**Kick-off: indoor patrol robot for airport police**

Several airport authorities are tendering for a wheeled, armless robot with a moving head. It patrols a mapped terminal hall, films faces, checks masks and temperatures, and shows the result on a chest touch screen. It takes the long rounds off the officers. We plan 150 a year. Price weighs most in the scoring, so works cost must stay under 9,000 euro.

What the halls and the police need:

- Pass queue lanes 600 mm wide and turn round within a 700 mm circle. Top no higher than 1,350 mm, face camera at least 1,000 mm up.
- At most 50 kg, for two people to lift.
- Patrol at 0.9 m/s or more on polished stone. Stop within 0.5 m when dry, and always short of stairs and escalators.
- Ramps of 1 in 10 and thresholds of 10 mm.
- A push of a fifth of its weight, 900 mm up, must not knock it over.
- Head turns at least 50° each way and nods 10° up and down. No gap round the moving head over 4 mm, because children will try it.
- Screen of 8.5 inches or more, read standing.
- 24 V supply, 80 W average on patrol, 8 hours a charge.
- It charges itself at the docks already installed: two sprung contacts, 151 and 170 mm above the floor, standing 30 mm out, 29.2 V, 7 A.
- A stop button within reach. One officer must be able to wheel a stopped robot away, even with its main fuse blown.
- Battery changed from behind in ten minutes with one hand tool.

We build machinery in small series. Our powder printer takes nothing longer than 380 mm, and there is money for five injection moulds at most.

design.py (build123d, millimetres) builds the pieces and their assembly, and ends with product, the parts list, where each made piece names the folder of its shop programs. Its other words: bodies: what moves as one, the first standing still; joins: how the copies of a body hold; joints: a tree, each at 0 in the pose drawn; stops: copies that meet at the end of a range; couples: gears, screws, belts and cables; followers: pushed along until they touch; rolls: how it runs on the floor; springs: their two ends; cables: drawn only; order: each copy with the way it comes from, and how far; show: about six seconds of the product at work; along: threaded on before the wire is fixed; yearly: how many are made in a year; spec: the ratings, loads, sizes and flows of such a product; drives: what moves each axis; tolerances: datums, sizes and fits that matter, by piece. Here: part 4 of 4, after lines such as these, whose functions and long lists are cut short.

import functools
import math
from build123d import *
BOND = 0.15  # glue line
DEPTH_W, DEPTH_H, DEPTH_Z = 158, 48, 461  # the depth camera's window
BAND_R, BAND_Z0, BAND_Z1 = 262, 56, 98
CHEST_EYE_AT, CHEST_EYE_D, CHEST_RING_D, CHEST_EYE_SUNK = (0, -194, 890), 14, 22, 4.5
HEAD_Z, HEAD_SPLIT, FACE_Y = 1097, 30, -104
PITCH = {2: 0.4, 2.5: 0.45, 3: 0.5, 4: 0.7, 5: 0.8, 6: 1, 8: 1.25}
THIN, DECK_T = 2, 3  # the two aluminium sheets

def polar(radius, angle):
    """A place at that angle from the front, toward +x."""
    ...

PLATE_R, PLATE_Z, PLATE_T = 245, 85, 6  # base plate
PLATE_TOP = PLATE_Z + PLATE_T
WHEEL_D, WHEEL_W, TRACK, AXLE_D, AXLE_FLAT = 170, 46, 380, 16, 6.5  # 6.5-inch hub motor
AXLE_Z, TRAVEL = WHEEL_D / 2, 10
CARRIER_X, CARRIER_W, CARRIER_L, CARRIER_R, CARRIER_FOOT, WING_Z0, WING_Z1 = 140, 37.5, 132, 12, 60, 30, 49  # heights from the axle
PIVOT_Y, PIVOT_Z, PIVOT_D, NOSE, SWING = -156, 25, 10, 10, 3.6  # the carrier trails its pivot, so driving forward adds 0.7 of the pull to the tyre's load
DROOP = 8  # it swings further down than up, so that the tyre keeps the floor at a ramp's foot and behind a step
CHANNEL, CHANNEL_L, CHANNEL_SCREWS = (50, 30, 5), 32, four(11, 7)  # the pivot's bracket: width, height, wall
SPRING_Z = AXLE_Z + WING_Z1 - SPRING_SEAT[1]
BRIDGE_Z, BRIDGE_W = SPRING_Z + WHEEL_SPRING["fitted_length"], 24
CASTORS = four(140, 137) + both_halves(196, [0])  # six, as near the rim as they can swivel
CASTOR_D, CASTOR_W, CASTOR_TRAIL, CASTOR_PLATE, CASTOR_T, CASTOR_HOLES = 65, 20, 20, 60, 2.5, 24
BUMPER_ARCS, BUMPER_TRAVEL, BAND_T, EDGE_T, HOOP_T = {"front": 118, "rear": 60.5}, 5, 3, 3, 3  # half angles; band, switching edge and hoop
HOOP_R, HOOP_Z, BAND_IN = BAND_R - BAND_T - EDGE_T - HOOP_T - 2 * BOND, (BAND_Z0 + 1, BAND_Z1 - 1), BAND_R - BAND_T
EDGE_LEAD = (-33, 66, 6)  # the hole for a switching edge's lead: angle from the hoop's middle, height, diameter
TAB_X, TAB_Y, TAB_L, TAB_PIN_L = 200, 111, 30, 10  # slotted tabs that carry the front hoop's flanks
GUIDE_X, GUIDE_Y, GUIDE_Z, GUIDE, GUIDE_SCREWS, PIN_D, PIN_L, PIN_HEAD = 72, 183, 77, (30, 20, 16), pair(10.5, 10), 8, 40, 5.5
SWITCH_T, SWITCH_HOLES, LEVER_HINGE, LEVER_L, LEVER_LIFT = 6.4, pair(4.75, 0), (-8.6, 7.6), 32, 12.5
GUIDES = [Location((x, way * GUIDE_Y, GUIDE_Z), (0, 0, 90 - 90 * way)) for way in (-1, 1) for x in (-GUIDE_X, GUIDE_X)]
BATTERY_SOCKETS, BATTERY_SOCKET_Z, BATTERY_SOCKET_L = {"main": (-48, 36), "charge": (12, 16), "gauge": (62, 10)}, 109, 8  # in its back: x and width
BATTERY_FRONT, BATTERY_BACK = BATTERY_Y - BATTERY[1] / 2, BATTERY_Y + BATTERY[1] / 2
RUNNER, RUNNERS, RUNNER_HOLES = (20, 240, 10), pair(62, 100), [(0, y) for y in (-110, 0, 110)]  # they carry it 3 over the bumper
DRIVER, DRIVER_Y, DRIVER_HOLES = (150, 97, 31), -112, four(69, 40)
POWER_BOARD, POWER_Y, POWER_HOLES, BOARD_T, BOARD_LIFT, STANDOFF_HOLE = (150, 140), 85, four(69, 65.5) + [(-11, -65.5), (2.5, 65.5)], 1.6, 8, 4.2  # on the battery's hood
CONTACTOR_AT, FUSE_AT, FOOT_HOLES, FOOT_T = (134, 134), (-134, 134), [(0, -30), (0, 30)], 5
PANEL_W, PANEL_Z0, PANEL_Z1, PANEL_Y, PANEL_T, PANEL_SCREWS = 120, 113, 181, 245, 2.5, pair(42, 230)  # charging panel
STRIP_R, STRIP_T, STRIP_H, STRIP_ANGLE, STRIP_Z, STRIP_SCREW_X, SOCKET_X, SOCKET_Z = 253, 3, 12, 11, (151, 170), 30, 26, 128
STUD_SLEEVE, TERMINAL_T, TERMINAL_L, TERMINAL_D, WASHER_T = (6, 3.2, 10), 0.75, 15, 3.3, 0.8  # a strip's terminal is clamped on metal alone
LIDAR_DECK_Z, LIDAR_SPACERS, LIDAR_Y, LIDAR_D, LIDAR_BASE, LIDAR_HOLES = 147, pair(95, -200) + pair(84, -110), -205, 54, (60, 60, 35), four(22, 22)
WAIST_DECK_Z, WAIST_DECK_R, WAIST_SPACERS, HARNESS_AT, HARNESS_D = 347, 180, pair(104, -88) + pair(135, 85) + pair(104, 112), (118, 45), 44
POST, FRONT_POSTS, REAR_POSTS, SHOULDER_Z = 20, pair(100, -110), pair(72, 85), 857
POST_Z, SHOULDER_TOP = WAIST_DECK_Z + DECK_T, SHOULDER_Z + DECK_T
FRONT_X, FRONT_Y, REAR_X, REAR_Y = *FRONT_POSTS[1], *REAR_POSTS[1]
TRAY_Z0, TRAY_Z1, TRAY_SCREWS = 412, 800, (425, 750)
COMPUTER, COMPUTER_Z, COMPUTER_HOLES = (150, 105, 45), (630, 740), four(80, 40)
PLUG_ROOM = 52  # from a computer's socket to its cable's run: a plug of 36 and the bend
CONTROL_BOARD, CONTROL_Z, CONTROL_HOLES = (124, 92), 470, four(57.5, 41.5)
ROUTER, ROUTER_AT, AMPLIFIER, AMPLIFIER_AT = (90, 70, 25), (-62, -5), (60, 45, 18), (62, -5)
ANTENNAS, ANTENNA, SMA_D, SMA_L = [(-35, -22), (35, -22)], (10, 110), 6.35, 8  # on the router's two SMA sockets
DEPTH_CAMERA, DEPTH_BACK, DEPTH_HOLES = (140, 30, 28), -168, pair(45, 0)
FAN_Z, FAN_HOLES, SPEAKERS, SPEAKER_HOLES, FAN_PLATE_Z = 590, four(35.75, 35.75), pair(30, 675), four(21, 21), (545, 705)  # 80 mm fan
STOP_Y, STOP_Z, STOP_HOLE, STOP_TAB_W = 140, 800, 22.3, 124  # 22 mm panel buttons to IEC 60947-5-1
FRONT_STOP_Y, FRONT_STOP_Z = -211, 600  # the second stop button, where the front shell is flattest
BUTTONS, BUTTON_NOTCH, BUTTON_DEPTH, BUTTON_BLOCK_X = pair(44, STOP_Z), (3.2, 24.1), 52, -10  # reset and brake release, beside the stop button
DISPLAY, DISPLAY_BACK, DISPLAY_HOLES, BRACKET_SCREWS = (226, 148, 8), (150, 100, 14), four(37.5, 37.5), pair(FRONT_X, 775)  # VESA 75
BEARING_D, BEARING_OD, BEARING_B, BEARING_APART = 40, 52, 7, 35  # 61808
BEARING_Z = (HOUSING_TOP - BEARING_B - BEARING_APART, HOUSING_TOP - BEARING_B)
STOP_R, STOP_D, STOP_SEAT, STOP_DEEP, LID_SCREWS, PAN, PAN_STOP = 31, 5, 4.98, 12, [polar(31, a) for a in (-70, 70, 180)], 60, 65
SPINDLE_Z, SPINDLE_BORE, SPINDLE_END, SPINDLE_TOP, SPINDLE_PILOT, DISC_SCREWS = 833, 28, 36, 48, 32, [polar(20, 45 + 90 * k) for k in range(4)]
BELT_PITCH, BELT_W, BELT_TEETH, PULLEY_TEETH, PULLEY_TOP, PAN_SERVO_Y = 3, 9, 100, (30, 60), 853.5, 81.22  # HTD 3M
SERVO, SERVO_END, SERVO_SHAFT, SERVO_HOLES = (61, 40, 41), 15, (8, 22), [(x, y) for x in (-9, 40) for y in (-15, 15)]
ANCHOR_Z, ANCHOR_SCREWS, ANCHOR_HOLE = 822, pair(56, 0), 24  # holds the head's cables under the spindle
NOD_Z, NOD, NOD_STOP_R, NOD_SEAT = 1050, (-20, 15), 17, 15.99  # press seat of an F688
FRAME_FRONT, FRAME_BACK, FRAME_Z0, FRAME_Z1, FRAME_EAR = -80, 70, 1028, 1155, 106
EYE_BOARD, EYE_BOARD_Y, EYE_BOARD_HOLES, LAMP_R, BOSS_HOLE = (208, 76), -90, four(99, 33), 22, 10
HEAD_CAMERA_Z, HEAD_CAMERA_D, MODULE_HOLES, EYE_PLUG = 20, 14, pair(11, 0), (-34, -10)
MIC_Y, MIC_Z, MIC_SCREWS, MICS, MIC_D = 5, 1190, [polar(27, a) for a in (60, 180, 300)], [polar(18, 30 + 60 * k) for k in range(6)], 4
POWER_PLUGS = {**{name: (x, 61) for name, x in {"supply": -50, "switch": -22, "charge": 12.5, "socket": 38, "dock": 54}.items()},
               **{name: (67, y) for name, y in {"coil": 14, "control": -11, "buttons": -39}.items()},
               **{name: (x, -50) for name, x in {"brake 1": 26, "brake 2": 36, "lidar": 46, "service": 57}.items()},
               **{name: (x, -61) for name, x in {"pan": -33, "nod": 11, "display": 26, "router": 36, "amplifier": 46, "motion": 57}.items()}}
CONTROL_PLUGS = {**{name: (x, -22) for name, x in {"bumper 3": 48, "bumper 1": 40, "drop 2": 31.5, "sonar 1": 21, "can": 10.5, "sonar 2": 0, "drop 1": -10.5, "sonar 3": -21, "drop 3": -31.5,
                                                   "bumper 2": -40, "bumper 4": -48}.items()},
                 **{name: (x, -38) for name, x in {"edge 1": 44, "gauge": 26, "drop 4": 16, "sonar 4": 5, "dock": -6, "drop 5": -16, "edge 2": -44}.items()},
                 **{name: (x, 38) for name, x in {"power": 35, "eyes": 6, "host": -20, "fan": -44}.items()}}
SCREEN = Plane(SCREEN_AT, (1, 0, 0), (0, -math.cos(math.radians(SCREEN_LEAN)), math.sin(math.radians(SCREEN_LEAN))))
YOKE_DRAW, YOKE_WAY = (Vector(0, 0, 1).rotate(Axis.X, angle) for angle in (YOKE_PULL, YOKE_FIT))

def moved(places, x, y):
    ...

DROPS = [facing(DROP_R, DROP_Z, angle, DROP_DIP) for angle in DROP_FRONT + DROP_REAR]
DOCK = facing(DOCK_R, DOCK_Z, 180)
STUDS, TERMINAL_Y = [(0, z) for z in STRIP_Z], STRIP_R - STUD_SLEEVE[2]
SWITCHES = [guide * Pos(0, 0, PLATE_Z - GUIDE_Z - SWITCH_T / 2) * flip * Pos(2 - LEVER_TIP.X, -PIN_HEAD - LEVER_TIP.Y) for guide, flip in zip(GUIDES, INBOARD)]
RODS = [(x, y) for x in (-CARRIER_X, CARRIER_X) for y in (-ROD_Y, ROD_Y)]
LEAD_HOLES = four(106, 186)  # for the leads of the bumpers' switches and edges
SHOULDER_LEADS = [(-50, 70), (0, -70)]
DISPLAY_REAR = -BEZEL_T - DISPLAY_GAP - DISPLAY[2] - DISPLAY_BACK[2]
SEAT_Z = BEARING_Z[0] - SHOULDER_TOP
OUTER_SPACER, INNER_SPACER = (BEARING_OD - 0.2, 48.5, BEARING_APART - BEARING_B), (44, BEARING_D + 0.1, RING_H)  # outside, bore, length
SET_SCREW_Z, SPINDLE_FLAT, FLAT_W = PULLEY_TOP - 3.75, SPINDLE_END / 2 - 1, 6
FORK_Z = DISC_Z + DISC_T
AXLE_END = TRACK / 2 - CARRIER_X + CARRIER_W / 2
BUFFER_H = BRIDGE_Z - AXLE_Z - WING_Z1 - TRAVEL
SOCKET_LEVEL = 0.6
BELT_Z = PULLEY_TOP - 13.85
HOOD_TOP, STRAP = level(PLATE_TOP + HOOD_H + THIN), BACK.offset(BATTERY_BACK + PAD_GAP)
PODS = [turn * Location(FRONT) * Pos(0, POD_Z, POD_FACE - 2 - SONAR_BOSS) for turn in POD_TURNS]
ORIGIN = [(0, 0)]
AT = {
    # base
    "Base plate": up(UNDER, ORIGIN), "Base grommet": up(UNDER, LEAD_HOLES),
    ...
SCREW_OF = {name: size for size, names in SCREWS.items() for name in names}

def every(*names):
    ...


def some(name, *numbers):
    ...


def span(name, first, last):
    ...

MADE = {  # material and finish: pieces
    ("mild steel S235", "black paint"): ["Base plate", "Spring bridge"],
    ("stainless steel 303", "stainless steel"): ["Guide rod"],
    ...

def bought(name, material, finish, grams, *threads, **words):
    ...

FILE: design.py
def thread(d, places, z0, z1, male=False, pitch=None):
    return [{"male": male, "d": d, "pitch": pitch or PITCH[d], "from": [x, y, z0], "to": [x, y, z1]} for x, y in places]


def standoff(d, length, grams):
    return bought(f"hexagon standoff M{d} x {length}, male and female", "brass", "nickel", grams, *thread(d, ORIGIN, 0, -6, True), *thread(d, ORIGIN, length, length - min(length - 1, 10)))


def shoulder_screw(d, length, grams):
    return bought(f"shoulder screw ISO 7379 {d} x {length}, M{d - 2}", "steel", "black steel", grams, *thread(d - 2, ORIGIN, -length, -length - d - 3, True))


def pulley(teeth, bore, hub, grams):
    z = SET_SCREW_Z - BELT_Z
    return bought(f"flanged toothed pulley HTD 3M, {teeth} teeth, for a belt 9 wide, bored {bore}, with M4 set screw hole", "aluminium 6061", "aluminium", grams, {"male": False, "d": 4, "pitch": 0.7, "from": [0, -hub / 2, z], "to": [0, -bore / 2, z]})


HUB_MOTOR = "brushless hub motor 24 V 150 W, 5 N m rated, 12 N m peak, 200 rpm, Hall sensors and 4096-count encoder, spring-applied brake 24 V 6 W 4 N m, solid tyre 170 x 46"
CASTOR = "swivel castor, top plate 60 x 60, 65 x 20 polyurethane, 85 high, 50 kg"
BUS_SERVO = "bus servo 12 V, metal gears 200:1, 2 N m rated, 6 N m peak, 60 rpm, 12-bit absolute magnetic encoder, 8 mm D shaft"
MICROSWITCH = "snap-action microswitch 20 x 10 x 6.4 with a long hinge lever of 32, changeover, 5 A"
SWITCHING_EDGE = "self-adhesive pressure-sensitive switching strip 40 x 3, made to length, 25 N, 8k2 end resistor"
STOP_BUTTON = "emergency stop mushroom button for a 22 mm hole, latching, turn to release, two NC contacts, 3 A"
PUSH_BUTTON = "industrial push button 22 mm, momentary, raised, 1 NO"
SOCKET = "charging socket for a 16 mm hole, three pins, 7 A"
FAN = "axial fan 80 x 80 x 25, 12 V 2 W, 64 m3/h"
PAN_BEARING, NOD_BEARING = "sealed thin section ball bearing 61808-2RS C3, 40 x 52 x 7, 3.4 kN", "flanged ball bearing F688-2Z, 8 x 16 x 5"
BOUGHT = {
    "Hub motor stator": bought(HUB_MOTOR, "steel", "steel", 1900), "Hub motor rotor": bought(HUB_MOTOR, "aluminium", "black paint", 1100), "Tyre": bought(HUB_MOTOR, "rubber", "black rubber", 450),
    "Castor plate": bought(CASTOR, "zinc steel", "zinc steel", 90), "Castor fork": bought(CASTOR, "zinc steel", "zinc steel", 115), "Castor wheel": bought(CASTOR, "polyurethane", "dark grey", 60),
    "Rod foot nut": {"bought": "ISO7040 M8"}, "Rod top nut": {"bought": "ISO7040 M8"}, "Pivot nut": {"bought": "ISO7040 M8"}, "Strip nut": {"bought": "ISO10511 M3"}, "Frame nut": {"bought": "CLINCH M4"}, "Shell insert": {"bought": "INSERT M4x8"},
    "Shoulder nut": {"bought": "CLINCH M4"}, "Pan stop pin": bought("hardened dowel pin ISO 8734 5 x 30", "bearing steel", "ground steel", 4.6), "Nod stop pin": bought("hardened dowel pin ISO 8734 5 x 32", "bearing steel", "ground steel", 4.9),
    "Screen bracket nut": {"bought": "CLINCH M4"}, "Hatch insert": {"bought": "INSERT M4x8"}, "Strap nut": {"bought": "CLINCH M4"}, "Hood standoff": {"bought": "STANDOFF M3x10"},
    "Strip washer": bought("large or penny washer ISO7093 M3, 9 x 0.8, zinc steel", "zinc steel", "zinc steel", 0.35),
    "Terminal screw": bought("brass countersunk socket screw M3 x 20", "brass", "nickel", 1.3, *thread(3, ORIGIN, -1.86, -20, True)),
    "Terminal nut": bought("brass hexagon nut M3", "brass", "nickel", 0.4, *thread(3, ORIGIN, 0, 2.4)), "Terminal sleeve": bought("brass round spacer M3 x 10, plain, outside 6", "brass", "nickel", 1.7),
    "Ring terminal": bought("crimp ring terminal M3, red, 0.5-1.5 mm2", "copper, tinned", "tin", 0.5), "Terminal washer": bought("spring lock washer DIN 127 M3", "phosphor bronze", "tin", 0.15),
    "Rebound washer": bought("rubber washer 15.5 x 28 x 4", "rubber", "black rubber", 2),
    "Rubber buffer": bought(f"rubber buffer 20 x {BUFFER_H:g}, M6 stud", "rubber", "black rubber", 18, *thread(6, ORIGIN, 0, 10, True)),
    "Carrier bush": bought("flanged plain bush 10 x 12 x 10, flange 18, plastic", "acetal", "dark grey plastic", 0.7),
    "Bumper pin": shoulder_screw(PIN_D, PIN_L, 23), "Tab pin": shoulder_screw(PIN_D, TAB_PIN_L, 11), "Pivot pin": shoulder_screw(PIVOT_D, CHANNEL[0], 45),
    "Front switching edge": bought(SWITCHING_EDGE, "rubber", "black rubber", 160), "Rear switching edge": bought(SWITCHING_EDGE, "rubber", "black rubber", 82),
    "Bumper switch": bought(MICROSWITCH, "pbt", "black plastic", 1.6), "Switch lever": bought(MICROSWITCH, "stainless steel 301", "stainless steel", 0.3),
    "Drop sensor": bought("infrared time-of-flight range sensor, 0.2 to 8 m, 100 Hz, switched output (open collector, on within the set range), 5 V 70 mA", "abs", "black plastic", 6),
    "Dock receiver": bought("infrared homing receiver for a charging dock, three zones, 5 V 10 mA", "abs", "black plastic", 6),
    "Antenna": bought("stick antenna for 4G and Wi-Fi, 110 long, SMA plug", "abs", "black plastic", 10, *thread(SMA_D, ORIGIN, 0, SMA_L, False, 0.706)),
    "Lip standoff": standoff(4, 40, 13), "Board standoff": standoff(3, 8, 1.4), "Collar standoff": standoff(3, 50, 9), "Anchor standoff": standoff(3, 35, 6),
    "Battery": bought("lithium iron phosphate battery 24 V 30 Ah, with protection board (BMS), thermistor, charge gauge on CAN, keyed sockets and a handle", "pvc", "#1c6fd0 plastic", 6650),
    "Motor driver": bought("two-channel servo driver for hub motors, 24 V, 15 A a channel, CAN", "aluminium", "black paint", 450),
    "Contactor": bought("DC contactor 24 V coil 2 W, 50 A, with an NC mirror contact", "pa6", "black plastic", 150), "Main fuse": bought("fuse holder with MIDI fuse 30 A 32 V", "pa6", "red plastic", 45),
    "Main switch": bought("round rocker switch, hole 20, on-off, 10 A 250 V", "pa6", "black plastic", 6),
    "Charging socket": bought(SOCKET, "zinc alloy", "nickel", 12, *thread(16, ORIGIN, 0, 11.5, True, 1)), "Socket nut": bought(SOCKET, "brass", "nickel", 1.4, *thread(16, ORIGIN, 0, 2, False, 1)),
    "Lidar": bought("planar lidar scanner 25 m, 12 V 3 W", "pc", "black plastic", 170, *thread(3, LIDAR_HOLES, 0, 7)),
    "Harness grommet": bought("rubber grommet 44 x 36 x 3", "rubber", "black rubber", 7), "Battery pad": bought("self-adhesive foam pad 25 x 130 x 3", "foam", "black foam", 1.5),
    "Base grommet": bought("snap-in grommet for a 14 mm hole in a 6 mm plate", "pa6", "black plastic", 0.5), "Shoulder grommet": bought("rubber grommet 14 x 8 x 3", "rubber", "black rubber", 1.1),
    "Anchor grommet": bought("rubber grommet 24 x 17 x 2", "rubber", "black rubber", 2), "Edge trim": bought("rubber edge trim for 3 mm sheet, cut to length", "rubber", "black rubber", 9),
    "Display gasket": bought("double-sided adhesive foam tape 6 x 1.6, cut to length", "foam", "black foam", 3),
    "Ultrasonic sensor": bought("ultrasonic range sensor, two transducers, 5 V 15 mA", "abs", "#2a2a2c plastic", 14),
    "Router": bought("4G and Wi-Fi router 12 V 4 W", "steel", "dark grey paint", 220, *thread(SMA_D, ANTENNAS, ROUTER[2], ROUTER[2] + SMA_L, True, 0.706)), "Amplifier": bought("audio amplifier 12 V, 2 x 5 W", "aluminium", "black paint", 60),
    "Computer": bought("fanless box computer, 8 GB, 9 to 36 V, 12 W", "aluminium", "aluminium", 850),
    "Fan frame": bought(FAN, "pbt", "black plastic", 44), "Fan rotor": bought(FAN, "pbt", "dark grey plastic", 30), "Speaker": bought("loudspeaker 50 mm, 4 ohm 5 W", "steel", "black paint", 60),
    "Depth camera": bought("depth camera 0.4 to 2 m, USB 5 V 2.5 W", "abs", "black plastic", 150, *thread(3, DEPTH_HOLES, 0, 8)),
    "Emergency stop body": bought(STOP_BUTTON, "pa6", "black plastic", 14, *thread(22, ORIGIN, -0.5, -13, True, 1.5)), "Emergency stop head": bought(STOP_BUTTON, "pa6", "red plastic", 14),
    "Emergency stop nut": bought(STOP_BUTTON, "pa6", "grey plastic", 4, *thread(22, ORIGIN, 0, 6, False, 1.5)), "Emergency stop contacts": bought(STOP_BUTTON, "pa6", "grey plastic", 28),
    "Push button body": bought(PUSH_BUTTON, "pa66", "black plastic", 12, *thread(22, ORIGIN, -1, -14, True, 1.5)), "Push button contacts": bought(PUSH_BUTTON, "pa66", "grey plastic", 19),
    "Push button nut": bought(PUSH_BUTTON, "pa66", "grey plastic", 3, *thread(22, ORIGIN, -2, -7, False, 1.5)),
    "Reset button": bought(PUSH_BUTTON, "pc", "blue plastic", 2.5), "Brake release button": bought(PUSH_BUTTON, "pc", "yellow plastic", 2.5),
    "Display": bought("touch display 9.6 inch, 1280 x 800, 12 V 5 W, VESA 75", "glass", "#22292d plastic", 520, *thread(4, DISPLAY_HOLES, -22, -14)),
    "Pan bearing outer ring": bought(PAN_BEARING, "bearing steel", "ground steel", 18), "Pan bearing inner ring": bought(PAN_BEARING, "bearing steel", "ground steel", 15),
    "Nod bearing outer ring": bought(NOD_BEARING, "bearing steel", "ground steel", 2.6), "Nod bearing inner ring": bought(NOD_BEARING, "bearing steel", "ground steel", 1.6),
    "Circlip": bought("shaft circlip DIN 471 40 x 1.75, groove 37.5 x 1.85", "spring steel", "blackened spring steel", 6, flexible=True),
    "Servo case": bought(BUS_SERVO, "aluminium", "black paint", 150, *thread(3, SERVO_HOLES, 0, -8)), "Servo shaft": bought(BUS_SERVO, "steel", "steel", 14),
    "Timing belt": bought("timing belt HTD 3M, 3 mm pitch, 9 wide, endless, 300 long, 100 teeth", "rubber", "black rubber", 6, flexible=True),
    "Spindle pulley": pulley(PULLEY_TEETH[1], SPINDLE_END, 50, 70), "Servo pulley": pulley(PULLEY_TEETH[0], SERVO_SHAFT[0], 20, 24),
    "Head camera": bought("USB camera module 8 MP, 5 V 1 W", "abs", "black plastic", 20, *thread(2.5, MODULE_HOLES, 0, -6)),
    "Thermal camera": bought("USB thermal camera module with germanium lens, 5 V 0.5 W", "aluminium", "black paint", 9),
    "Microphone array": bought("USB microphone array, six elements, 5 V 1 W", "FR4", "green", 14),
}

UP, DOWN, FORE, AFT, LEFT, RIGHT = [0, 0, 1], [0, 0, -1], [0, -1, 0], [0, 1, 0], [1, 0, 0], [-1, 0, 0]
SIDE_NAMES, CORNERS = ("right", "left"), ("front right", "front left", "rear right", "rear left")
CASTOR_NAMES = (*CORNERS, "front middle", "rear middle")
way_of = lambda copy: list((Pos(-(place := AT[copy.rpartition("-")[0]][int(copy.rpartition("-")[2]) - 1]).position) * place * Pos(0, 0, 1)).position)


def put(names, way, travel):
    return {"put": names, "from": list(way), "travel": travel}


def drive_in(names, travel=35):
    """Screws, nuts and inserts, each along its own axis; those that come the same way share a step."""
    ways = {}
    for name in names:
        ways.setdefault(tuple(round(v, 4) + 0.0 for v in way_of(name)), []).append(name)
    return [put(group, way, travel) for way, group in ways.items()]


def from_behind(names):
    return [put([name], [-v for v in way_of(name)], 30) for name in names]


def group(name, way, travel, first, *steps):
    """Built on the bench, then brought in as one."""
    return [{"group": name, "steps": [{"put": first}, *steps]}, put(["@" + name], way, travel)]


def wheel_unit(k):
    side = SIDE_NAMES[k - 1]
    return group(f"{side} wheel unit", UP, 220, some("Wheel carrier", k), *drive_in(span("Carrier bush", 2 * k - 1, 2 * k), 15),
                 put(some("Hub motor stator", k) + some("Hub motor rotor", k) + some("Tyre", k), DOWN, 160), put(some("Axle cap", k), DOWN, 30), *drive_in(span("Axle cap screw", 4 * k - 3, 4 * k)))


def bumper(which, k, *tabs):
    """Its springs, guides and pins go on at the bench, where no tyre stands in the pins' way."""
    return group(f"{which.lower()} bumper", DOWN, 110, [f"{which} hoop-1"], put([*some("Bumper shoe", k, k + 1), *tabs], UP, 40), put([f"{which} switching edge-1"], UP, 50), put([f"{which} band-1"], UP, 50),
                 put(some("Bumper spring", k, k + 1), DOWN, 30), put(some("Bumper guide", k, k + 1), DOWN, 30), *drive_in(some("Bumper pin", k, k + 1), 55))


def skirt_blocks(half):
    k, way = (0, AFT) if half == "front" else (1, FORE)
    inserts = span("Shell insert", 4 * k + 1, 4 * k + 4) + span("Shell insert", 2 * k + 9, 2 * k + 10)
    return [put(span("Foot block", 4 * k + 1, 4 * k + 4) + span("Top block", 2 * k + 1, 2 * k + 2) + span("Seam tab", 2 * k + 1, 2 * k + 2), way, 60), *drive_in(inserts, 12)]


ORDER = [
    {"put": ["Base plate-1"]}, put(every("Base grommet"), UP, 15),
    put(every("Guide rod"), UP, 30), *drive_in(every("Rod foot nut"), 20), put(every("Rebound washer"), UP, 130),
    put(every("Pivot bracket"), UP, 30), *drive_in(every("Pivot bracket screw")),
    put(every("Short spacer", "Long spacer"), UP, 30), *drive_in(every("Spacer foot screw")),
    *[put([f"Castor {part}-{k}" for part in ("plate", "fork", "wheel")], DOWN, 30) for k in range(1, len(CASTORS) + 1)], *drive_in(every("Castor screw"), 10),
    *wheel_unit(1), *wheel_unit(2), *drive_in(every("Pivot pin"), 70), *drive_in(every("Pivot nut"), 15), put(every("Wheel spring"), UP, 70),
    *[step for k in (1, 2) for step in group(f"{SIDE_NAMES[k - 1]} bridge", UP, 60, some("Spring bridge", k), put(some("Rubber buffer", k), DOWN, 15))], *drive_in(every("Rod top nut"), 20),
    put(every("Battery runner"), UP, 30), *drive_in(every("Runner screw")),
    *group("battery hood", UP, 280, ["Battery hood-1"], *drive_in(every("Strap nut"), 8), put(every("Hood standoff"), DOWN, 15)), *drive_in(every("Hood screw"), 12),
    put(every("Motor driver", "Contactor", "Main fuse"), UP, 280), *drive_in(span("Base unit screw, thread lock", 1, 8), 12), put(["Power board-1"], UP, 120), *drive_in(span("Board screw", 1, 6)),
    *group("lidar deck", UP, 220, ["Lidar deck-1"], put(["Lidar-1"], UP, 20), *drive_in(every("Lidar screw"))), *drive_in(span("Deck screw", 1, 4)),
    *group("waist", UP, 40, ["Waist deck-1"], put(every("Harness grommet", "Edge trim"), UP, 15), put(every("Front post", "Rear post", "Router", "Amplifier"), UP, 30),
           *drive_in(span("Post screw", 1, 4) + span("Torso unit screw", 1, 4) + every("Antenna"))), *drive_in(span("Deck screw", 5, 10)),
    *group("board tray", UP, 460, ["Board tray-1"], put(every("Computer"), AFT, 30), *drive_in(span("Torso unit screw", 5, 12) + every("Board standoff")),
           put(["Control board-1"], AFT, 30), *drive_in(span("Board screw", 7, 10))), *drive_in(every("Tray screw")),
    *group("fan plate", AFT, 120, ["Fan plate-1"], put(every("Fan frame", "Fan rotor"), AFT, 30), put(every("Speaker"), FORE, 30), *drive_in(every("Fan screw", "Speaker screw"))), *drive_in(every("Fan plate screw")),
    *group("depth camera", FORE, 130, ["Camera bracket-1"], put(["Depth camera-1"], FORE, 20), *drive_in(every("Depth camera screw"))), *drive_in(every("Camera bracket screw")),
    *group("shoulder", UP, 130, ["Shoulder plate-1"], *drive_in(every("Shoulder nut"), 8), put(every("Shoulder grommet"), UP, 15), put(["Pan housing-1"], UP, 20), *drive_in(every("Housing screw")),
           *group("spindle", UP, 150, ["Pan spindle-1"],  # the bearings are pressed on by their inner rings; the outer rings then slide into the housing
                  put(["Pan bearing outer ring-2", "Pan bearing inner ring-2"], DOWN, 130), put(["Middle spacer-1"], DOWN, 120), put(["Outer spacer-1"], DOWN, 120),
                  put(["Pan bearing outer ring-1", "Pan bearing inner ring-1"], DOWN, 95)),
           put(["Pan stop pin-1"], UP, 20), put(["Bearing lid-1"], UP, 25), *drive_in(every("Lid screw")),
           put(["Inner spacer-1"], DOWN, 90), put(["Circlip-1"], DOWN, 90), put(["Servo case-1", "Servo shaft-1"], UP, 30), *drive_in(span("Servo screw", 1, 4)),
           put(["Spindle pulley-1", "Servo pulley-1"], DOWN, 30), *drive_in(some("Set screw", 1, 2), 12),
           {"put": ["Timing belt-1"], "in_place": "wound"},  # the endless belt goes on with its two pulleys, then the servo is slid tight
           *drive_in(every("Anchor standoff")), *group("cable anchor", DOWN, 20, ["Cable anchor-1"], put(["Anchor grommet-1"], UP, 15)), *drive_in(every("Anchor screw")),
           *[put(button, AFT, 30) for button in (["Emergency stop body-1", "Emergency stop head-1"], ["Push button body-1", "Reset button-1"], ["Push button body-2", "Brake release button-1"])],
           put(["Emergency stop nut-1", *every("Push button nut")], FORE, 25), put(["Emergency stop contacts-1", *every("Push button contacts")], FORE, 15), *drive_in(every("Collar standoff"))),
    *drive_in(span("Post screw", 5, 8)),
    *group("front skirt", FORE, 280, ["Front skirt-1"], put(["Lidar recess-1"], AFT, 260),
           *group("drop sensors", AFT, 260, ["Skirt window frame-1"], *from_behind(span("Drop sensor", 1, 3)), *drive_in(span("Drop sensor screw", 1, 6), 15)), put(["Skirt window-1"], FORE, 20),
           *[put([f"Sonar pod-{k}"], way_of(f"Ultrasonic sensor-{k}"), 45) for k in (1, 2, 3)],
           *from_behind(span("Ultrasonic sensor", 1, 3)), *drive_in(span("Sonar screw", 1, 6)), *skirt_blocks("front")),
    *group("rear skirt", AFT, 280, ["Rear skirt-1"], put(every("Left hatch rail", "Right hatch rail"), FORE, 260), *drive_in(every("Hatch insert"), 12),
           put(["Sonar pod-4"], AFT, 45), *from_behind(["Ultrasonic sensor-4"]), *drive_in(span("Sonar screw", 7, 8), 15), *skirt_blocks("rear")),
    *drive_in(span("Skirt screw", 1, 8), 100), *drive_in(span("Skirt screw", 9, 12), 14),
    *bumper("Front", 1, *every("Hoop tab")), *bumper("Rear", 3), *drive_in(every("Guide screw", "Tab pin")),
    *[put([f"Bumper switch-{k}", f"Switch lever-{k}"], DOWN, 30) for k in range(1, 5)], *drive_in(every("Switch screw")),

    *drive_in(every("Lip standoff")), put(["Lip-1"], DOWN, 70), *drive_in(every("Lip screw")),
    *group("front shell", FORE, 280, ["Front shell-1"], put(["Depth window frame-1"], AFT, 220), put(["Depth window-1"], FORE, 20), put(every("Lower front former", "Upper front former"), AFT, 220), *drive_in(span("Shell insert", 13, 16), 12),
           put(["Emergency stop body-2", "Emergency stop head-2"], FORE, 30), put(["Emergency stop nut-2"], AFT, 25), put(["Emergency stop contacts-2"], AFT, 15)),
    *drive_in(every("Front shell screw")),
    *group("yoke", YOKE_WAY, 320, ["Yoke-1"], put(["Camera ring-1"], YOKE_WAY, 20), put(["Thermal camera-1"], -YOKE_WAY, 30)), put(["Collar-1"], UP, 80), *drive_in(every("Collar screw")),
    *group("display", SCREEN.z_dir, 150, ["Screen bracket-1"], *drive_in(every("Screen bracket nut"), 8), put(["Display-1"], SCREEN.z_dir, 30), *drive_in(every("Display screw"), 15),
           put(["Display gasket-1"], SCREEN.z_dir, 10), put(["Bezel-1"], SCREEN.z_dir, 20)), *drive_in(every("Screen bracket screw")),
    *group("rear shell", AFT, 280, ["Rear shell-1"], put(every("Lower rear former", "Upper rear former") + span("Seam tab", 5, 10), FORE, 180)), *drive_in(every("Rear shell screw"), 60),
    *[step for side, way in (("Left", LEFT), ("Right", RIGHT)) for step in (put([f"{side} flank-1"], way, 40), put([f"{side} belt-1"], way, 200))],
    put(["Neck disc-1"], UP, 20), *drive_in(every("Disc screw")), put(["Neck sleeve-1"], UP, 80), *drive_in(every("Sleeve screw")),
    put(["Nod fork-1"], UP, 50), *drive_in(every("Fork screw, thread lock")),
    {"put": ["Servo case-2", "Servo shaft-2"], "path": [[-24, 0, 0], [0, 0, 90]]}, *drive_in(span("Servo screw", 5, 8)), put(["Nod hub-1"], LEFT, 25), *drive_in(["Set screw-3"], 12),
    put(["Nod bearing outer ring-1", "Nod bearing inner ring-1"], RIGHT, 15), *group("nod stub", RIGHT, 20, ["Nod stub-1"], put(["Nod stop pin-1"], LEFT, 15)),
    *group("head frame", FORE, 180, ["Head frame-1"], *drive_in(every("Frame nut"), 8), put(["Head camera-1"], AFT, 35), *drive_in(every("Module screw"), 12)), *drive_in(every("Hub screw, thread lock")),
    *group("face", FORE, 260, ["Front head shell-1"], put(["Visor rim-1"], FORE, 15), put(["Visor window-1"], FORE, 15), put(every("Eye ring"), FORE, 15), put(every("Eye lens"), FORE, 15),
           put(["Eye board-1"], AFT, 140), *drive_in(span("Head board screw", 1, 4)), put(every("Left ear", "Right ear", "Crown"), AFT, 120),
           *group("microphones", DOWN, 20, ["Microphone array-1"], put(["Microphone gasket-1"], UP, 10)), *drive_in(span("Head board screw", 5, 7), 12)), *drive_in(every("Front head screw"), 16),
    put(["Rear head shell-1"], AFT, 130), *drive_in(every("Rear head screw"), 70),
    # The battery goes in last, as it is changed: the hatch, the charging panel and the strap are all that comes off.
    put(["Battery-1"], AFT, 300), *group("strap", AFT, 110, ["Battery strap-1"], put(["Battery pad-1"], FORE, 10)), *drive_in(every("Strap screw")),
    {"group": "charging panel", "steps": [{"put": ["Charging panel-1"]}, put(every("Contact strip", "Main switch"), AFT, 35), put(every("Charging socket", "Terminal sleeve"), FORE, 20),
                                          *drive_in(every("Strip screw", "Terminal screw", "Socket nut"), 25), put(every("Strip washer", "Ring terminal"), FORE, 12), put(every("Terminal washer"), FORE, 12),
                                          *drive_in(every("Strip nut", "Terminal nut"), 10)]},
    {"put": ["@charging panel"], "path": [[0, 0, 10], [0, 80, 0]]}, *drive_in(span("Base unit screw, thread lock", 9, 10), 12),
    *group("hatch", AFT, 120, ["Hatch-1"], *from_behind([*span("Drop sensor", 4, 5), "Dock receiver-1"]), *drive_in(span("Drop sensor screw", 7, 12), 15)), *drive_in(every("Hatch screw")),
]

BODIES = {
    "frame": ["Base plate-1"],
    **{f"{side} carrier": [*(f"{name}-{k}" for name in ("Wheel carrier", "Axle cap", "Hub motor stator")), *span("Axle cap screw", 4 * k - 3, 4 * k), *span("Carrier bush", 2 * k - 1, 2 * k)] for k, side in enumerate(SIDE_NAMES, 1)},
    **{f"{side} wheel": [f"Hub motor rotor-{k}", f"Tyre-{k}"] for k, side in enumerate(SIDE_NAMES, 1)},
    **{f"{corner} castor{part}": [f"Castor {piece}-{k}"] for k, corner in enumerate(CASTOR_NAMES, 1) for part, piece in (("", "fork"), (" wheel", "wheel"))},
    **{f"{end.lower()} bumper": [f"{end} hoop-1", f"{end} switching edge-1", f"{end} band-1", *some("Bumper shoe", k, k + 1), *some("Bumper pin", k, k + 1), *tabs]
       for end, k, tabs in (("Front", 1, every("Hoop tab")), ("Rear", 3, []))},
    **{f"{corner} lever": [f"Switch lever-{k}"] for k, corner in enumerate(CORNERS, 1)},
    "pan drive": ["Servo shaft-1", "Servo pulley-1", "Set screw-2"],
    "neck": [*every("Pan spindle", "Pan bearing inner ring", "Middle spacer", "Inner spacer", "Circlip", "Spindle pulley", "Neck disc", "Disc screw", "Neck sleeve", "Sleeve screw", "Nod fork", "Fork screw, thread lock", "Nod bearing outer ring"),
             "Set screw-1", "Servo case-2", *span("Servo screw", 5, 8)],
    "head": [*every("Head frame", "Nod hub", "Nod stub", "Nod stop pin", "Nod bearing inner ring", "Hub screw, thread lock", "Frame nut", "Head camera", "Module screw", "Front head shell", "Rear head shell",
                    "Front head screw", "Rear head screw", "Eye board", "Head board screw", "Microphone array", "Microphone gasket", "Visor window", "Visor rim", "Eye ring", "Eye lens", "Left ear", "Right ear", "Crown"),
             "Servo shaft-2", "Set screw-3"],
}
joined = lambda how, base, names: [[name, base, how] for name in names]
JOINS = [
    *[j for k in (1, 2) for j in joined("press", f"Wheel carrier-{k}", span("Carrier bush", 2 * k - 1, 2 * k))],
    *[j for end, k in (("Front", 1), ("Rear", 3)) for j in joined("weld", f"{end} hoop-1", some("Bumper shoe", k, k + 1)) + joined("glue", f"{end} switching edge-1", [f"{end} hoop-1", f"{end} band-1"])],
    *joined("weld", "Front hoop-1", every("Hoop tab")),
    *[[washer, rod, "press"] for washer, rod in zip(every("Rebound washer"), some("Guide rod", 2, 4))], ["Main switch-1", "Charging panel-1", "snap"], *joined("snap", "Base plate-1", every("Base grommet")),
    ["Battery pad-1", "Battery strap-1", "glue"], *joined("press", "Battery hood-1", every("Strap nut", "Hood standoff")),
    *joined("glue", "Front skirt-1", every("Lidar recess", "Skirt window frame") + span("Sonar pod", 1, 3) + span("Foot block", 1, 4) + span("Top block", 1, 2) + span("Seam tab", 1, 2)),
    *joined("glue", "Rear skirt-1", every("Left hatch rail", "Right hatch rail") + span("Foot block", 5, 8) + span("Top block", 3, 4) + span("Seam tab", 3, 4) + ["Sonar pod-4"]),
    *[[f"{which} window-1", f"{which} window frame-1", "glue"] for which in ("Skirt", "Depth")],
    *[[insert, seat, "press"] for insert, seat in zip(every("Shell insert"), every("Foot block", "Top block") + ["Lower front former-1"] * 2 + ["Upper front former-1"] * 2)],  # knurled inserts, melted in
    *joined("glue", "Front shell-1", every("Depth window frame", "Lower front former", "Upper front former")),
    # Flanks and belts are bonded to the rear shell alone: their free ends spring over the front shell, so that four screws open the torso.
    *joined("glue", "Rear shell-1", every("Lower rear former", "Upper rear former", "Left flank", "Right flank", "Left belt", "Right belt") + span("Seam tab", 5, 10)),
    *joined("glue", "Camera ring-1", every("Yoke", "Thermal camera")), *joined("glue", "Display gasket-1", every("Display", "Bezel")),
    *joined("press", "Screen bracket-1", every("Screen bracket nut")), *joined("press", "Shoulder plate-1", every("Shoulder nut")),
    ["Pan stop pin-1", "Pan housing-1", "press"], *joined("press", "Pan spindle-1", every("Pan bearing inner ring")), ["Circlip-1", "Pan spindle-1", "snap"],
    ["Nod bearing outer ring-1", "Nod fork-1", "press"], *joined("press", "Nod stub-1", every("Nod bearing inner ring", "Nod stop pin")), *joined("press", "Head frame-1", every("Frame nut")),
    *joined("glue", "Front head shell-1", every("Visor window", "Visor rim", "Eye ring", "Left ear", "Right ear", "Crown")), *[[f"Eye lens-{k}", f"Eye ring-{k}", "glue"] for k in (1, 2)],
]
JOINTS = [
    *[j for side, x in zip(SIDE_NAMES, (-1, 1)) for j in (
        {"name": f"{side} suspension", "type": "hinge", "on": "frame", "moves": f"{side} carrier", "at": [x * CARRIER_X, PIVOT_Y, AXLE_Z + PIVOT_Z], "axis": LEFT, "range": [-DROOP, SWING], "holds_by": "load"},  # the floor holds it against its springs
        {"name": f"{side} wheel", "type": "hinge", "on": f"{side} carrier", "moves": f"{side} wheel", "at": [x * TRACK / 2, 0, AXLE_Z], "axis": LEFT})],
    *[j for corner, (x, y) in zip(CASTOR_NAMES, CASTORS) for j in (
        {"name": f"{corner} swivel", "type": "hinge", "on": "frame", "moves": f"{corner} castor", "at": [x, y, PLATE_Z - 8], "axis": UP},
        {"name": f"{corner} roll", "type": "hinge", "on": f"{corner} castor", "moves": f"{corner} castor wheel", "at": [x, y + CASTOR_TRAIL, CASTOR_D / 2], "axis": LEFT})],
    *[{"name": f"{end} bumper", "type": "slide", "on": "frame", "moves": f"{end} bumper", "at": [GUIDE_X, y * (GUIDE_Y + GUIDE[1] / 2), GUIDE_Z], "axis": [0, -y, 0], "range": [0, BUMPER_TRAVEL]} for end, y in (("front", -1), ("rear", 1))],
    *[{"name": f"{corner} lever", "type": "hinge", "on": "frame", "moves": f"{corner} lever", "at": list((switch * Pos(LEVER_HINGE)).position), "axis": list(-Plane(switch).z_dir), "range": [0, 10.5]}
      for corner, switch in zip(CORNERS, SWITCHES)],
    {"name": "pan", "type": "hinge", "on": "frame", "moves": "neck", "at": [0, 0, BEARING_Z[0]], "axis": UP, "range": [-PAN, PAN]},
    {"name": "pan servo", "type": "hinge", "on": "frame", "moves": "pan drive", "at": [0, PAN_SERVO_Y, SHOULDER_TOP], "axis": UP},
    {"name": "nod", "type": "hinge", "on": "neck", "moves": "head", "at": [0, 0, NOD_Z], "axis": LEFT, "range": list(NOD)},
]


def cable(d, colour, *corners):
    """Straight runs between the corners, with bends of 3.2 diameters; a body's name among them says what carries the corners after it."""
    body, points = "frame", []
    for corner in corners:
        body, points = (corner, points) if isinstance(corner, str) else (body, points + [(body, Vector(corner))])
    ways = [(b - a).normalized() for (_, a), (_, b) in zip(points, points[1:])]
    through = [(*points[0], ways[0])]
    for (body, at), u, v in zip(points[1:], ways, ways[1:]):
        cut = 3.2 * d * math.tan(math.radians(u.get_angle(v) / 2))
        through += [(body, at - u * cut, u), (body, at + v * cut, v)][:1 + (cut > 0.1)]
    return {"d": d, "finish": f"{colour} rubber", "through": [[body, [round(c, 2) for c in at], [round(c, 4) for c in way]] for body, at, way in through + [(*points[-1], ways[-1])]]}


def twin(apart, *corners):
    """A red and a black wire side by side; their ends lie on the plugs' pins."""
    last = len(corners) - 1
    shift = lambda k, way: Vector(apart[0], apart[1] * (0 < k < last), apart[2]) * way
    return [cable(1.5, colour, *[c if isinstance(c, str) else tuple(Vector(c) + shift(k, way)) for k, c in enumerate(corners)]) for colour, way in (("red", 0.5), ("black", -0.5))]


PLUG_H = 7
POWER_TOP, CONTROL_Y = HOOD_TOP.origin.Z + BOARD_LIFT + BOARD_T + PLUG_H, FRONT_Y + POST / 2 + DECK_T + BOARD_LIFT + BOARD_T + PLUG_H - 1
PORT_Y, RISER_Y, DRIVER_PORT = FRONT_Y + POST / 2 + DECK_T + SOCKET_LEVEL * COMPUTER[2], -41, (DRIVER_Y + DRIVER[1] / 2, PLATE_TOP + SOCKET_LEVEL * DRIVER[2])
LIDAR_BACK = LIDAR_Y + LIDAR_BASE[1] / 2
BESIDE, AHEAD, OUTBOARD, OVERHEAD = 100, -42, 158, WAIST_DECK_Z - 9  # the runs round the battery's hood
OVER_BOARD, BEHIND = POWER_TOP + 16, 206  # the charging panel's leads, which are unplugged with it
DISPLAY_PORT = lambda x, out: tuple(SCREEN.from_local_coords((x, 0, DISPLAY_REAR - out)))
FUSE_X, CONTACTOR_X, STUD_Y = FUSE_AT[0], CONTACTOR_AT[0], (FUSE_AT[1] - 12, FUSE_AT[1] + 12)


def from_power(name, z, pin=0):
    x, y = POWER_PLUGS[name]
    return [(x + pin, POWER_Y + y, POWER_TOP), (x + pin, POWER_Y + y, z)]


def from_battery(name, out, pin=0):
    x, y, z = BATTERY_SOCKETS[name][0] + pin, BATTERY_BACK + BATTERY_SOCKET_L, PLATE_TOP + RUNNER[2] + BATTERY_SOCKET_Z
    return [(x, y, z), (x, y + out, z)]


def to_panel(name, pin, x, z):
    """From the power board's rear row, down behind the battery."""
    return [*from_power(name, OVER_BOARD, pin), (x, BEHIND, OVER_BOARD), (x, BEHIND, z)]


def up_harness(name, lane, z):
    """From a plug of the power board through the grommet: eight lanes round a ninth."""
    x, y = moved([polar(12.5 * (lane < 8), 45 * lane)], *HARNESS_AT)[0]
    low = OVER_BOARD + 4 + 5.5 * lane
    return [*from_power(name, low), (x, y, low), (x, y, z)]


def to_control(name, y):
    x, z = CONTROL_PLUGS[name]
    return [(-x, y, CONTROL_Z + z), (-x, CONTROL_Y, CONTROL_Z + z)]


def up_slot(name, z=300):
    """From the base through the waist deck's slot into one of the control board's two lower rows."""
    x, row = CONTROL_PLUGS[name]
    y = -67.5 if row == CONTROL_PLUGS["can"][1] else -71
    return [(-x, y, z), *to_control(name, y)]


def to_motion(x):
    z = COMPUTER_Z[0] - COMPUTER[1] / 2
    return [(x, RISER_Y, z - PLUG_ROOM), (x, PORT_Y, z - PLUG_ROOM), (x, PORT_Y, z)]


def to_service(x, y=RISER_Y):
    z = COMPUTER_Z[1] + COMPUTER[1] / 2
    return [(x, y, z + PLUG_ROOM), (x, PORT_Y, z + PLUG_ROOM), (x, PORT_Y, z)]


def to_box(size, at, x, out):
    y, z = at[1] + size[1] / 2, POST_Z + SOCKET_LEVEL * size[2]
    return [(at[0] + x, y + out, 410), (at[0] + x, y + out, z), (at[0] + x, y, z)]


def to_driver(x, y=AHEAD):
    return [(x, y, DRIVER_PORT[1]), (x, *DRIVER_PORT)]


def up_spindle(lane):
    """Through the anchor, to which it is tied, and the hollow spindle; the cable twists over the spindle's length."""
    x, y = polar(6, 45 + 90 * lane)
    return [(x, y, SPINDLE_Z - 30), (x, y, ANCHOR_Z + 3), "neck", (x, y, FORK_Z + 14)]


def from_axle(way, y):
    return [f"{SIDE_NAMES[way > 0]} carrier", (way * (TRACK / 2 - AXLE_END), y, AXLE_Z), (way * BESIDE, y, AXLE_Z), (way * BESIDE, y, 150), "frame"]


def motor_cables(way):
    """The windings and encoder go to the driver, the brake to the power board."""
    return [cable(6, "black", *from_axle(way, -1.4), (way * BESIDE, AHEAD, 150), *to_driver(way * 48)),
            cable(2.5, "grey", *from_axle(way, 3.1), (way * BESIDE, 3.1, OVER_BOARD - 4), *from_power(f"brake {1 + (way > 0)}", OVER_BOARD - 4)[::-1])]


def strip_cable(colour, way):
    """To the ring terminal of the lower (-1) or the upper (1) contact strip."""
    y, z = TERMINAL_Y - TERMINAL_D / 2, STRIP_Z[way > 0] + way * TERMINAL_L
    return cable(2.8, colour, *to_panel("dock", -2 * way, 34 - 2 * way, z + way * 16), (0, BEHIND + 20 * (way > 0), z + way * 16), (0, y, z + way * 16), (0, y, z - way * 6))


def button_cable(x, z):
    """The cores of the buttons' cable that go on from the stop button's contacts."""
    return cable(2.5, "yellow", (-x / 4, STOP_Y - 47, z + 13), (-x / 4, 76, z + 13), (-x - BUTTON_BLOCK_X, 76, z + 13), (-x - BUTTON_BLOCK_X, STOP_Y - BUTTON_DEPTH, z + 13))


def from_below(k, shift, z, name):
    """Up through one of the base plate's grommets, and round the lidar's recess and the battery to the control board."""
    (u, v), high = LEAD_HOLES[k - 1], 275 + 4 * k + 4 * shift
    x, low = math.copysign(116, u) + shift, LIDAR_DECK_Z - 11 - shift
    rise = [(u, v + shift, 235)] if v > 0 else [(u, v + shift, low), (x, -102, low), (x, -102, 235)]
    return [(u, v + shift, z), *rise, (math.copysign(140, u), -70, high), *up_slot(name, high)]


def switch_cable(k):
    x, y, z = (SWITCHES[k - 1] * Pos(0.8, -5.5, 0)).position
    return cable(2.5, "grey", (x, y, z - 1.2), (x, y, 69), *from_below(k, math.copysign(2, -y), 69, f"bumper {k}"))


def edge_cable(k):
    angle, z, _ = EDGE_LEAD
    start = Vector(*polar(BAND_IN - BOND - EDGE_T, angle + 180 * (k - 1)), z)
    run = from_below(3 * k - 2, math.copysign(2, start.Y), z, f"edge {k}")
    behind_hoop = start + (Vector(run[0]) - start).normalized() * 3 * HOOP_T
    return cable(2.5, "grey", ("front", "rear")[k - 1] + " bumper", tuple(start), tuple(behind_hoop), "frame", *run)


def sensor_cable(name, place, back):
    """From a sensor's plug; those at the back run close under the waist deck."""
    plug, (x, y, z) = ((place * Pos(0, 0, -back - out)).position for out in (0, 25))
    run = [(-CONTROL_PLUGS[name][0], 120, OVERHEAD), *up_slot(name, OVERHEAD)] if y > 0 else up_slot(name, z)
    return cable(2.5, "grey", tuple(plug), (x, y, z), *run)


# Rails: battery 24 V 30 Ah (BMS, 40 A) -> 30 A main fuse -> contactor -> motor driver, 2 x 15 A peak, 4 mm2 wire.
#   Main fuse and battery minus, 2.5 mm2 -> power board's XT60 "supply" -> its 10 A fuse -> main switch (JST VH "switch", 1.25 mm2) -> 24 V rail, 7.8 A at the peak: both computers (3 A fuse), the stop loop (2 A fuse);
#   12 V 3 A for display, lidar, router, amplifier and, through the control board, fan and eyes. The control board makes 5 V 1 A and 3.3 V for itself and its sensors.
#   Cameras and microphones take 5 V from USB.
# On patrol: units 54 W, traction 15, converters 4, brakes held open 3, servos, driver and relay at rest 4. These 80 W use nine tenths of the pack in 8.1 h.
# Charging, 29.2 V 7 A: contact strips and socket, 1.25 mm2 -> power board, an ideal diode each and a 10 A fuse -> battery. Strips and socket are dead without a charger.
#   The control board measures the charger's voltage, and doesn't drive off while it is there; the battery's gauge reports charge and current over CAN (plug "gauge").
# Hub motors with their Hall sensors and encoders: one cable each to the driver's two channels; the driver talks CAN with the control board.
#   The driver's current is capped at 4.6 N m a wheel, so that the front castors stay down. Within 2 m of mapped stairs and escalators the controller holds the robot to 0.5 m/s.
# Brakes, 24 V 0.25 A each: power board, plugs "brake 1" and "brake 2"; once open, they are pulsed at half the voltage.
#   Springs close them without current: 2 x 4 N m stop the robot from 1 m/s in 0.3 m, and hold it on a slope of 1 in 7.
#   The release button opens them while it is held, from the pack's charging lead through a 1 A fuse: with the stop button down, the main switch off, the main fuse blown, or from a charger.
# Pan and nod servos with their encoders, 0.7 A for each N m, 4.2 A stalled: each has its own converter of 12 V 5 A on the power board, a JST VH plug ("pan", "nod")
#   and a cable with 0.5 mm2 and an RS-485 pair, the latter through the spindle.
# Stop buttons (plug "buttons"), the front one's contacts in series with the rear one's: one NC contact of each drops the power board's self-holding relay,
#   which feeds the servos, the contactor's coil and the brakes; the other cuts coil and brakes itself.
#   Only the reset button picks the relay up again, and only through the contactor's mirror contact (plug "coil"), so not if the contactor is welded. The controller reads both.
# Bumper switches (NC), switching edges, drop sensors and a watchdog work the contactor's coil and the brakes through comparators on the control board, without its controller;
#   a broken lead stops the robot too. The controller can take that permit away, but can't give it.
# Bumper switches, switching edges, drop sensors, ultrasonic sensors, dock receiver: one cable each to the control board's lower rows. Fan and eye board: its plugs "fan" and "eyes".
# Lidar, depth camera, control board: motion computer. Display, head camera, thermal camera, microphones, amplifier: service computer. Both: router.
# Plugs: leads that would do harm in each other's place differ in series or pin count.
#   Power board: supply XT60, pack's charging lead XT30, charging inlets VH 2, main switch VH 3, servos VH 4, brakes PH 2, 12 V units XH 2, 24 V computers XH 3, contactor XH 4, buttons XH 6, control board XH 10.
#   Control board: fan and eyes (12 V) XH 2, bumper switches and edges PH 2, drop sensors and dock receiver (5 V) PH 3, ultrasonic sensors PH 4, CAN ZH 3, host ZH 4.
# A cable with several cores is drawn as one, and without its plugs, lugs and the ties that hold it to posts, decks and tray
CABLES = [
    # power
    cable(5, "red", *from_battery("main", 22, -12), (FUSE_X, 190, 205), (FUSE_X, STUD_Y[1], 180), (FUSE_X, STUD_Y[1], PLATE_TOP + 30)),
    cable(5, "red", (FUSE_X, STUD_Y[0], PLATE_TOP + 30), (FUSE_X, STUD_Y[0] + 4, 310), (CONTACTOR_X, STUD_Y[0] + 4, 310), (CONTACTOR_X, STUD_Y[0], PLATE_TOP + 54)),
    cable(5, "red", (CONTACTOR_X, STUD_Y[1], PLATE_TOP + 54), (CONTACTOR_X, STUD_Y[1], 215), (OUTBOARD, 110, 215), (OUTBOARD, AHEAD, 215), (24, AHEAD, 215), *to_driver(24)),
    cable(5, "black", *from_battery("main", 24), (-130, 194, 228), (-OUTBOARD, 110, 215), (-OUTBOARD, AHEAD, 215), (-24, AHEAD, 215), *to_driver(-24)),
    cable(3.6, "red", (FUSE_X + 3, STUD_Y[0], PLATE_TOP + 25), (FUSE_X + 16, STUD_Y[0], PLATE_TOP + 25), (FUSE_X + 12, 146, 298), *from_power("supply", 298, 3.6)[::-1]),
    cable(3.6, "black", *from_battery("main", 15, 12), (-40, 185, 290), *from_power("supply", 290, -3.6)[::-1]),
    *[cable(2.8, "red", *to_panel("switch", 2 * way, 1.5 * way - SOCKET_X, SOCKET_Z + 3.5 * way), (1.5 * way - SOCKET_X, PANEL_Y - 19.5, SOCKET_Z + 3.5 * way)) for way in (-1, 1)],
    cable(4, "black", *from_power("coil", OVER_BOARD), (BESIDE, 150, OVER_BOARD), (BESIDE, 150, 125), (CONTACTOR_X - 18, 150, 125)),
    strip_cable("black", -1), strip_cable("red", 1),
    cable(4, "black", *to_panel("socket", 0, SOCKET_X, SOCKET_Z), (SOCKET_X, PANEL_Y - 12, SOCKET_Z)),
    cable(4, "black", *from_power("charge", OVER_BOARD), (BATTERY_SOCKETS["charge"][0], 193, OVER_BOARD), *from_battery("charge", 15)[::-1]),
    *motor_cables(-1), *motor_cables(1),
    cable(3, "black", *from_power("lidar", OVER_BOARD), (-12, -55, OVER_BOARD), (-12, -55, 168), (-12, LIDAR_BACK, 168)),
    cable(4, "black", *up_harness("display", 7, 450), (80, RISER_Y, 495), (80, RISER_Y, 820), (80, -110, 820), (80, -110, 790), (12, -110, 735), DISPLAY_PORT(12, 60), DISPLAY_PORT(12, 0)),
    cable(3, "black", *up_harness("router", 5, 410), *to_box(ROUTER, ROUTER_AT, 20, 16)), cable(3, "black", *up_harness("amplifier", 6, 410), *to_box(AMPLIFIER, AMPLIFIER_AT, -19.5, 16)),
    cable(5, "grey", *up_harness("control", 0, 395), *to_control("power", -30)),
    cable(4, "black", *up_harness("motion", 1, 420), (40, RISER_Y, 485), *to_motion(40)), cable(4, "black", *up_harness("service", 2, 480), (66, 30, 500), (60, RISER_Y, 640), *to_service(60)),
    cable(5, "yellow", *up_harness("buttons", 4, 440), (0, 60, 470), (0, 60, STOP_Z), (0, STOP_Y - 47, STOP_Z)), *[button_cable(x, z) for x, z in BUTTONS],
    cable(3, "yellow", (8, STOP_Y - 47, STOP_Z - 13), (8, 66, STOP_Z - 13), (130, 66, STOP_Z - 13), (130, -135, STOP_Z - 13), (130, -135, FRONT_STOP_Z), (0, -135, FRONT_STOP_Z), (0, FRONT_STOP_Y + 47, FRONT_STOP_Z)),
    cable(4.5, "grey", *up_harness("pan", 3, 455), (*SHOULDER_LEADS[0], 500), (*SHOULDER_LEADS[0], 882), (-SERVO_END, SHOULDER_LEADS[0][1], 882)),
    cable(4.5, "grey", *up_harness("nod", 8, 435), (-30, -20, 500), (-30, -20, 760), *up_spindle(1), (26, 5, 1012), (26, 5, NOD_Z - SERVO_END)),
    # control board
    *[switch_cable(k) for k in (1, 2, 3, 4)], edge_cable(1), edge_cable(2), sensor_cable("dock", DOCK, 5),
    *[sensor_cable(f"drop {k}", place, 5) for k, place in enumerate(DROPS, 1)], *[sensor_cable(f"sonar {k}", place, 8) for k, place in enumerate(PODS, 1)],
    cable(2.5, "grey", *from_battery("gauge", 10), (89, 188, 230), (89, -60, 255), *up_slot("gauge", 262)),
    cable(3, "grey", *to_driver(0, -50)[::-1], (0, -50, 240), *up_slot("can")),
    cable(3, "grey", *to_control("host", PORT_Y)[::-1], to_motion(20)[-1]),
    *twin((2, 2, 0), *to_control("fan", -20)[::-1], (50, 60, FAN_PLATE_Z[0] - 15), (50, 112, FAN_PLATE_Z[0] - 15), (50, 112, FAN_Z), (40, 112, FAN_Z)),
    *twin((2, 2, 0), *to_control("eyes", -25)[::-1], (-18, -25, 760), *up_spindle(3), (-34, -6, 1025), "head", (EYE_PLUG[0], -25, HEAD_Z + EYE_PLUG[1]), (EYE_PLUG[0], EYE_BOARD_Y + PLUG_H - 1, HEAD_Z + EYE_PLUG[1])),
    # computers
    cable(4, "blue", (14, LIDAR_BACK, 168), (14, -140, 168), (60, -78, 168), (60, -78, 305), (60, PORT_Y, 335), to_motion(60)[-1]),
    cable(4, "black", (0, DEPTH_BACK, DEPTH_Z), (0, -118, DEPTH_Z), (-60, -118, TRAY_Z0 - 14), (-60, PORT_Y, TRAY_Z0 - 14), to_motion(-60)[-1]),
    cable(4, "blue", *to_box(ROUTER, ROUTER_AT, 0, 18)[::-1], (-40, RISER_Y, 485), *to_motion(-40)),
    cable(4, "blue", *to_box(ROUTER, ROUTER_AT, -20, 18)[::-1], (-60, RISER_Y, 560), *to_service(-60)),
    cable(3, "black", *to_box(AMPLIFIER, AMPLIFIER_AT, -6.5, 16)[::-1], (55, -20, 600), (40, RISER_Y, 680), *to_service(40)),
    *[cable(2.5, "grey", *to_box(AMPLIFIER, AMPLIFIER_AT, u, 16)[::-1], (x, 50, z - 60), (x, 50, z), (x, REAR_Y + POST / 2 - 22, z)) for u, (x, z) in zip((6.5, 19.5), SPEAKERS)],
    cable(5, "black", DISPLAY_PORT(-10, 0), DISPLAY_PORT(-10, 60), (-10, -110, 735), *to_service(-40, -110)),
    cable(3, "black", tuple(Vector(CHEST_EYE_AT) - YOKE_WAY * 16), tuple(Vector(CHEST_EYE_AT) - YOKE_WAY * 28), (0, PORT_Y, 872), to_service(0)[-1]),
    cable(4, "black", *to_service(20)[::-1], (20, RISER_Y, SPINDLE_Z - 30), *up_spindle(0), (-10, -12, 1030), "head", (-10, -30, HEAD_Z + HEAD_CAMERA_Z), (-10, FRAME_FRONT + THIN + 14, HEAD_Z + HEAD_CAMERA_Z)),
    cable(3, "black", *to_service(-20)[::-1], (-20, RISER_Y, SPINDLE_Z - 30), *up_spindle(2), (-15, 8, 1035), "head", (-15, 20, 1120), (0, MIC_Y, 1160), (0, MIC_Y, MIC_Z - 4)),
]

product = {
    "name": "Airport police patrol robot",
    "yearly": 150,
    "pieces": {**{name: {"folder": name.lower().replace(" ", "_"), "material": material, "finish": finish} for (material, finish), names in MADE.items() for name in names},
               **BOUGHT, **{name: {"bought": size} for name, size in SCREW_OF.items()}},
    "bodies": BODIES,
    "joins": JOINS,
    "joints": JOINTS,
    "stops": [*[s for k, side in enumerate(SIDE_NAMES, 1) for s in ({"joint": f"{side} suspension", "at": SWING, "between": [f"Wheel carrier-{k}", f"Rubber buffer-{k}"]},
                                                                   {"joint": f"{side} suspension", "at": -DROOP, "between": [f"Wheel carrier-{k}", f"Rebound washer-{k}"]})],
              *[s for end, k in (("front", 1), ("rear", 3)) for s in ({"joint": f"{end} bumper", "at": 0, "between": [f"Bumper pin-{k}", f"Bumper guide-{k}"]},
                                                                     {"joint": f"{end} bumper", "at": BUMPER_TRAVEL, "between": [f"Bumper shoe-{k}", f"Bumper guide-{k}"]})]],
    "couples": [{"follows": "pan servo", "drive": "pan", "between": ["Servo pulley-1", "Spindle pulley-1"], "belt": "Timing belt-1"}],
    "springs": [*[{"copy": f"Wheel spring-{k}", "from": [f"{SIDE_NAMES[x > 0]} carrier", [x, y, SPRING_Z]], "to": ["frame", [x, y, BRIDGE_Z]]} for k, (x, y) in enumerate(RODS, 1)],
                *[{"copy": f"Bumper spring-{k}", "from": ["frame", list((guide * Pos(0, GUIDE[1], 0)).position)], "to": [("front" if k < 3 else "rear") + " bumper", list((guide * Pos(0, PIN_L, 0)).position)]}
                  for k, guide in enumerate(GUIDES, 1)]],
    "followers": [{"joint": f"{corner} lever", "between": [f"Switch lever-{k}", f"Bumper pin-{k}"], "toward": -1} for k, corner in enumerate(CORNERS, 1)],
    "rolls": {"along": FORE, "wheels": [*[[f"{side} wheel", f"Tyre-{k}"] for k, side in enumerate(SIDE_NAMES, 1)], *[[f"{corner} roll", f"Castor wheel-{k}"] for k, corner in enumerate(CASTOR_NAMES, 1)]]},
    "drives": [*[{"joint": f"{side} wheel", "by": [f"Hub motor stator-{k}", f"Hub motor rotor-{k}"], "rated": 5, "peak": 12, "speed": 675, "brake": True} for k, side in enumerate(SIDE_NAMES, 1)],
               {"joint": "pan", "by": ["Servo case-1", "Servo shaft-1"], "rated": 1.5, "peak": 4, "speed": 60},
               {"joint": "nod", "by": ["Servo case-2", "Servo shaft-2"], "rated": 2, "peak": 4.5, "speed": 40}],
    "tolerances": {"Pan housing": {"general": "ISO 2768-mK", "features": [{"at": [BEARING_OD / 2, 0, SEAT_Z + BEARING_B / 2], "size": "H7"}]},
                   "Pan spindle": {"general": "ISO 2768-mK", "features": [{"at": [BEARING_D / 2, 0, BEARING_Z[0] + BEARING_B / 2 - SPINDLE_Z], "size": [0, 0.016]}]},
                   **{name: {"general": "ISO 2768-mK", "datums": [[(outer + bore) / 4, 0, 0]], "features": [{"at": [(outer + bore) / 4, 0, OUTER_SPACER[2]], "place": 0.025}]}
                      for name, (outer, bore, _) in (("Outer spacer", OUTER_SPACER), ("Middle spacer", INNER_SPACER))}},
    "cables": CABLES,
    "order": ORDER,
    "show": [{"move": {"roll": 600}, "seconds": 1.6}, {"move": {"pan": -55}, "seconds": 1}, {"light": True, "move": {"nod": -18}, "seconds": 0.7},
             {"move": {"pan": 55, "nod": 0}, "seconds": 1.8}, {"move": {"nod": 14}, "seconds": 0.6}, {"move": {"pan": 0, "nod": 0, "roll": 1000}, "seconds": 1.3}],
    "spec": {"grams": 40000, "size": [2 * BAND_R, None, 1203], "volts": 24, "watts": 80, "run_hours": 8},
}
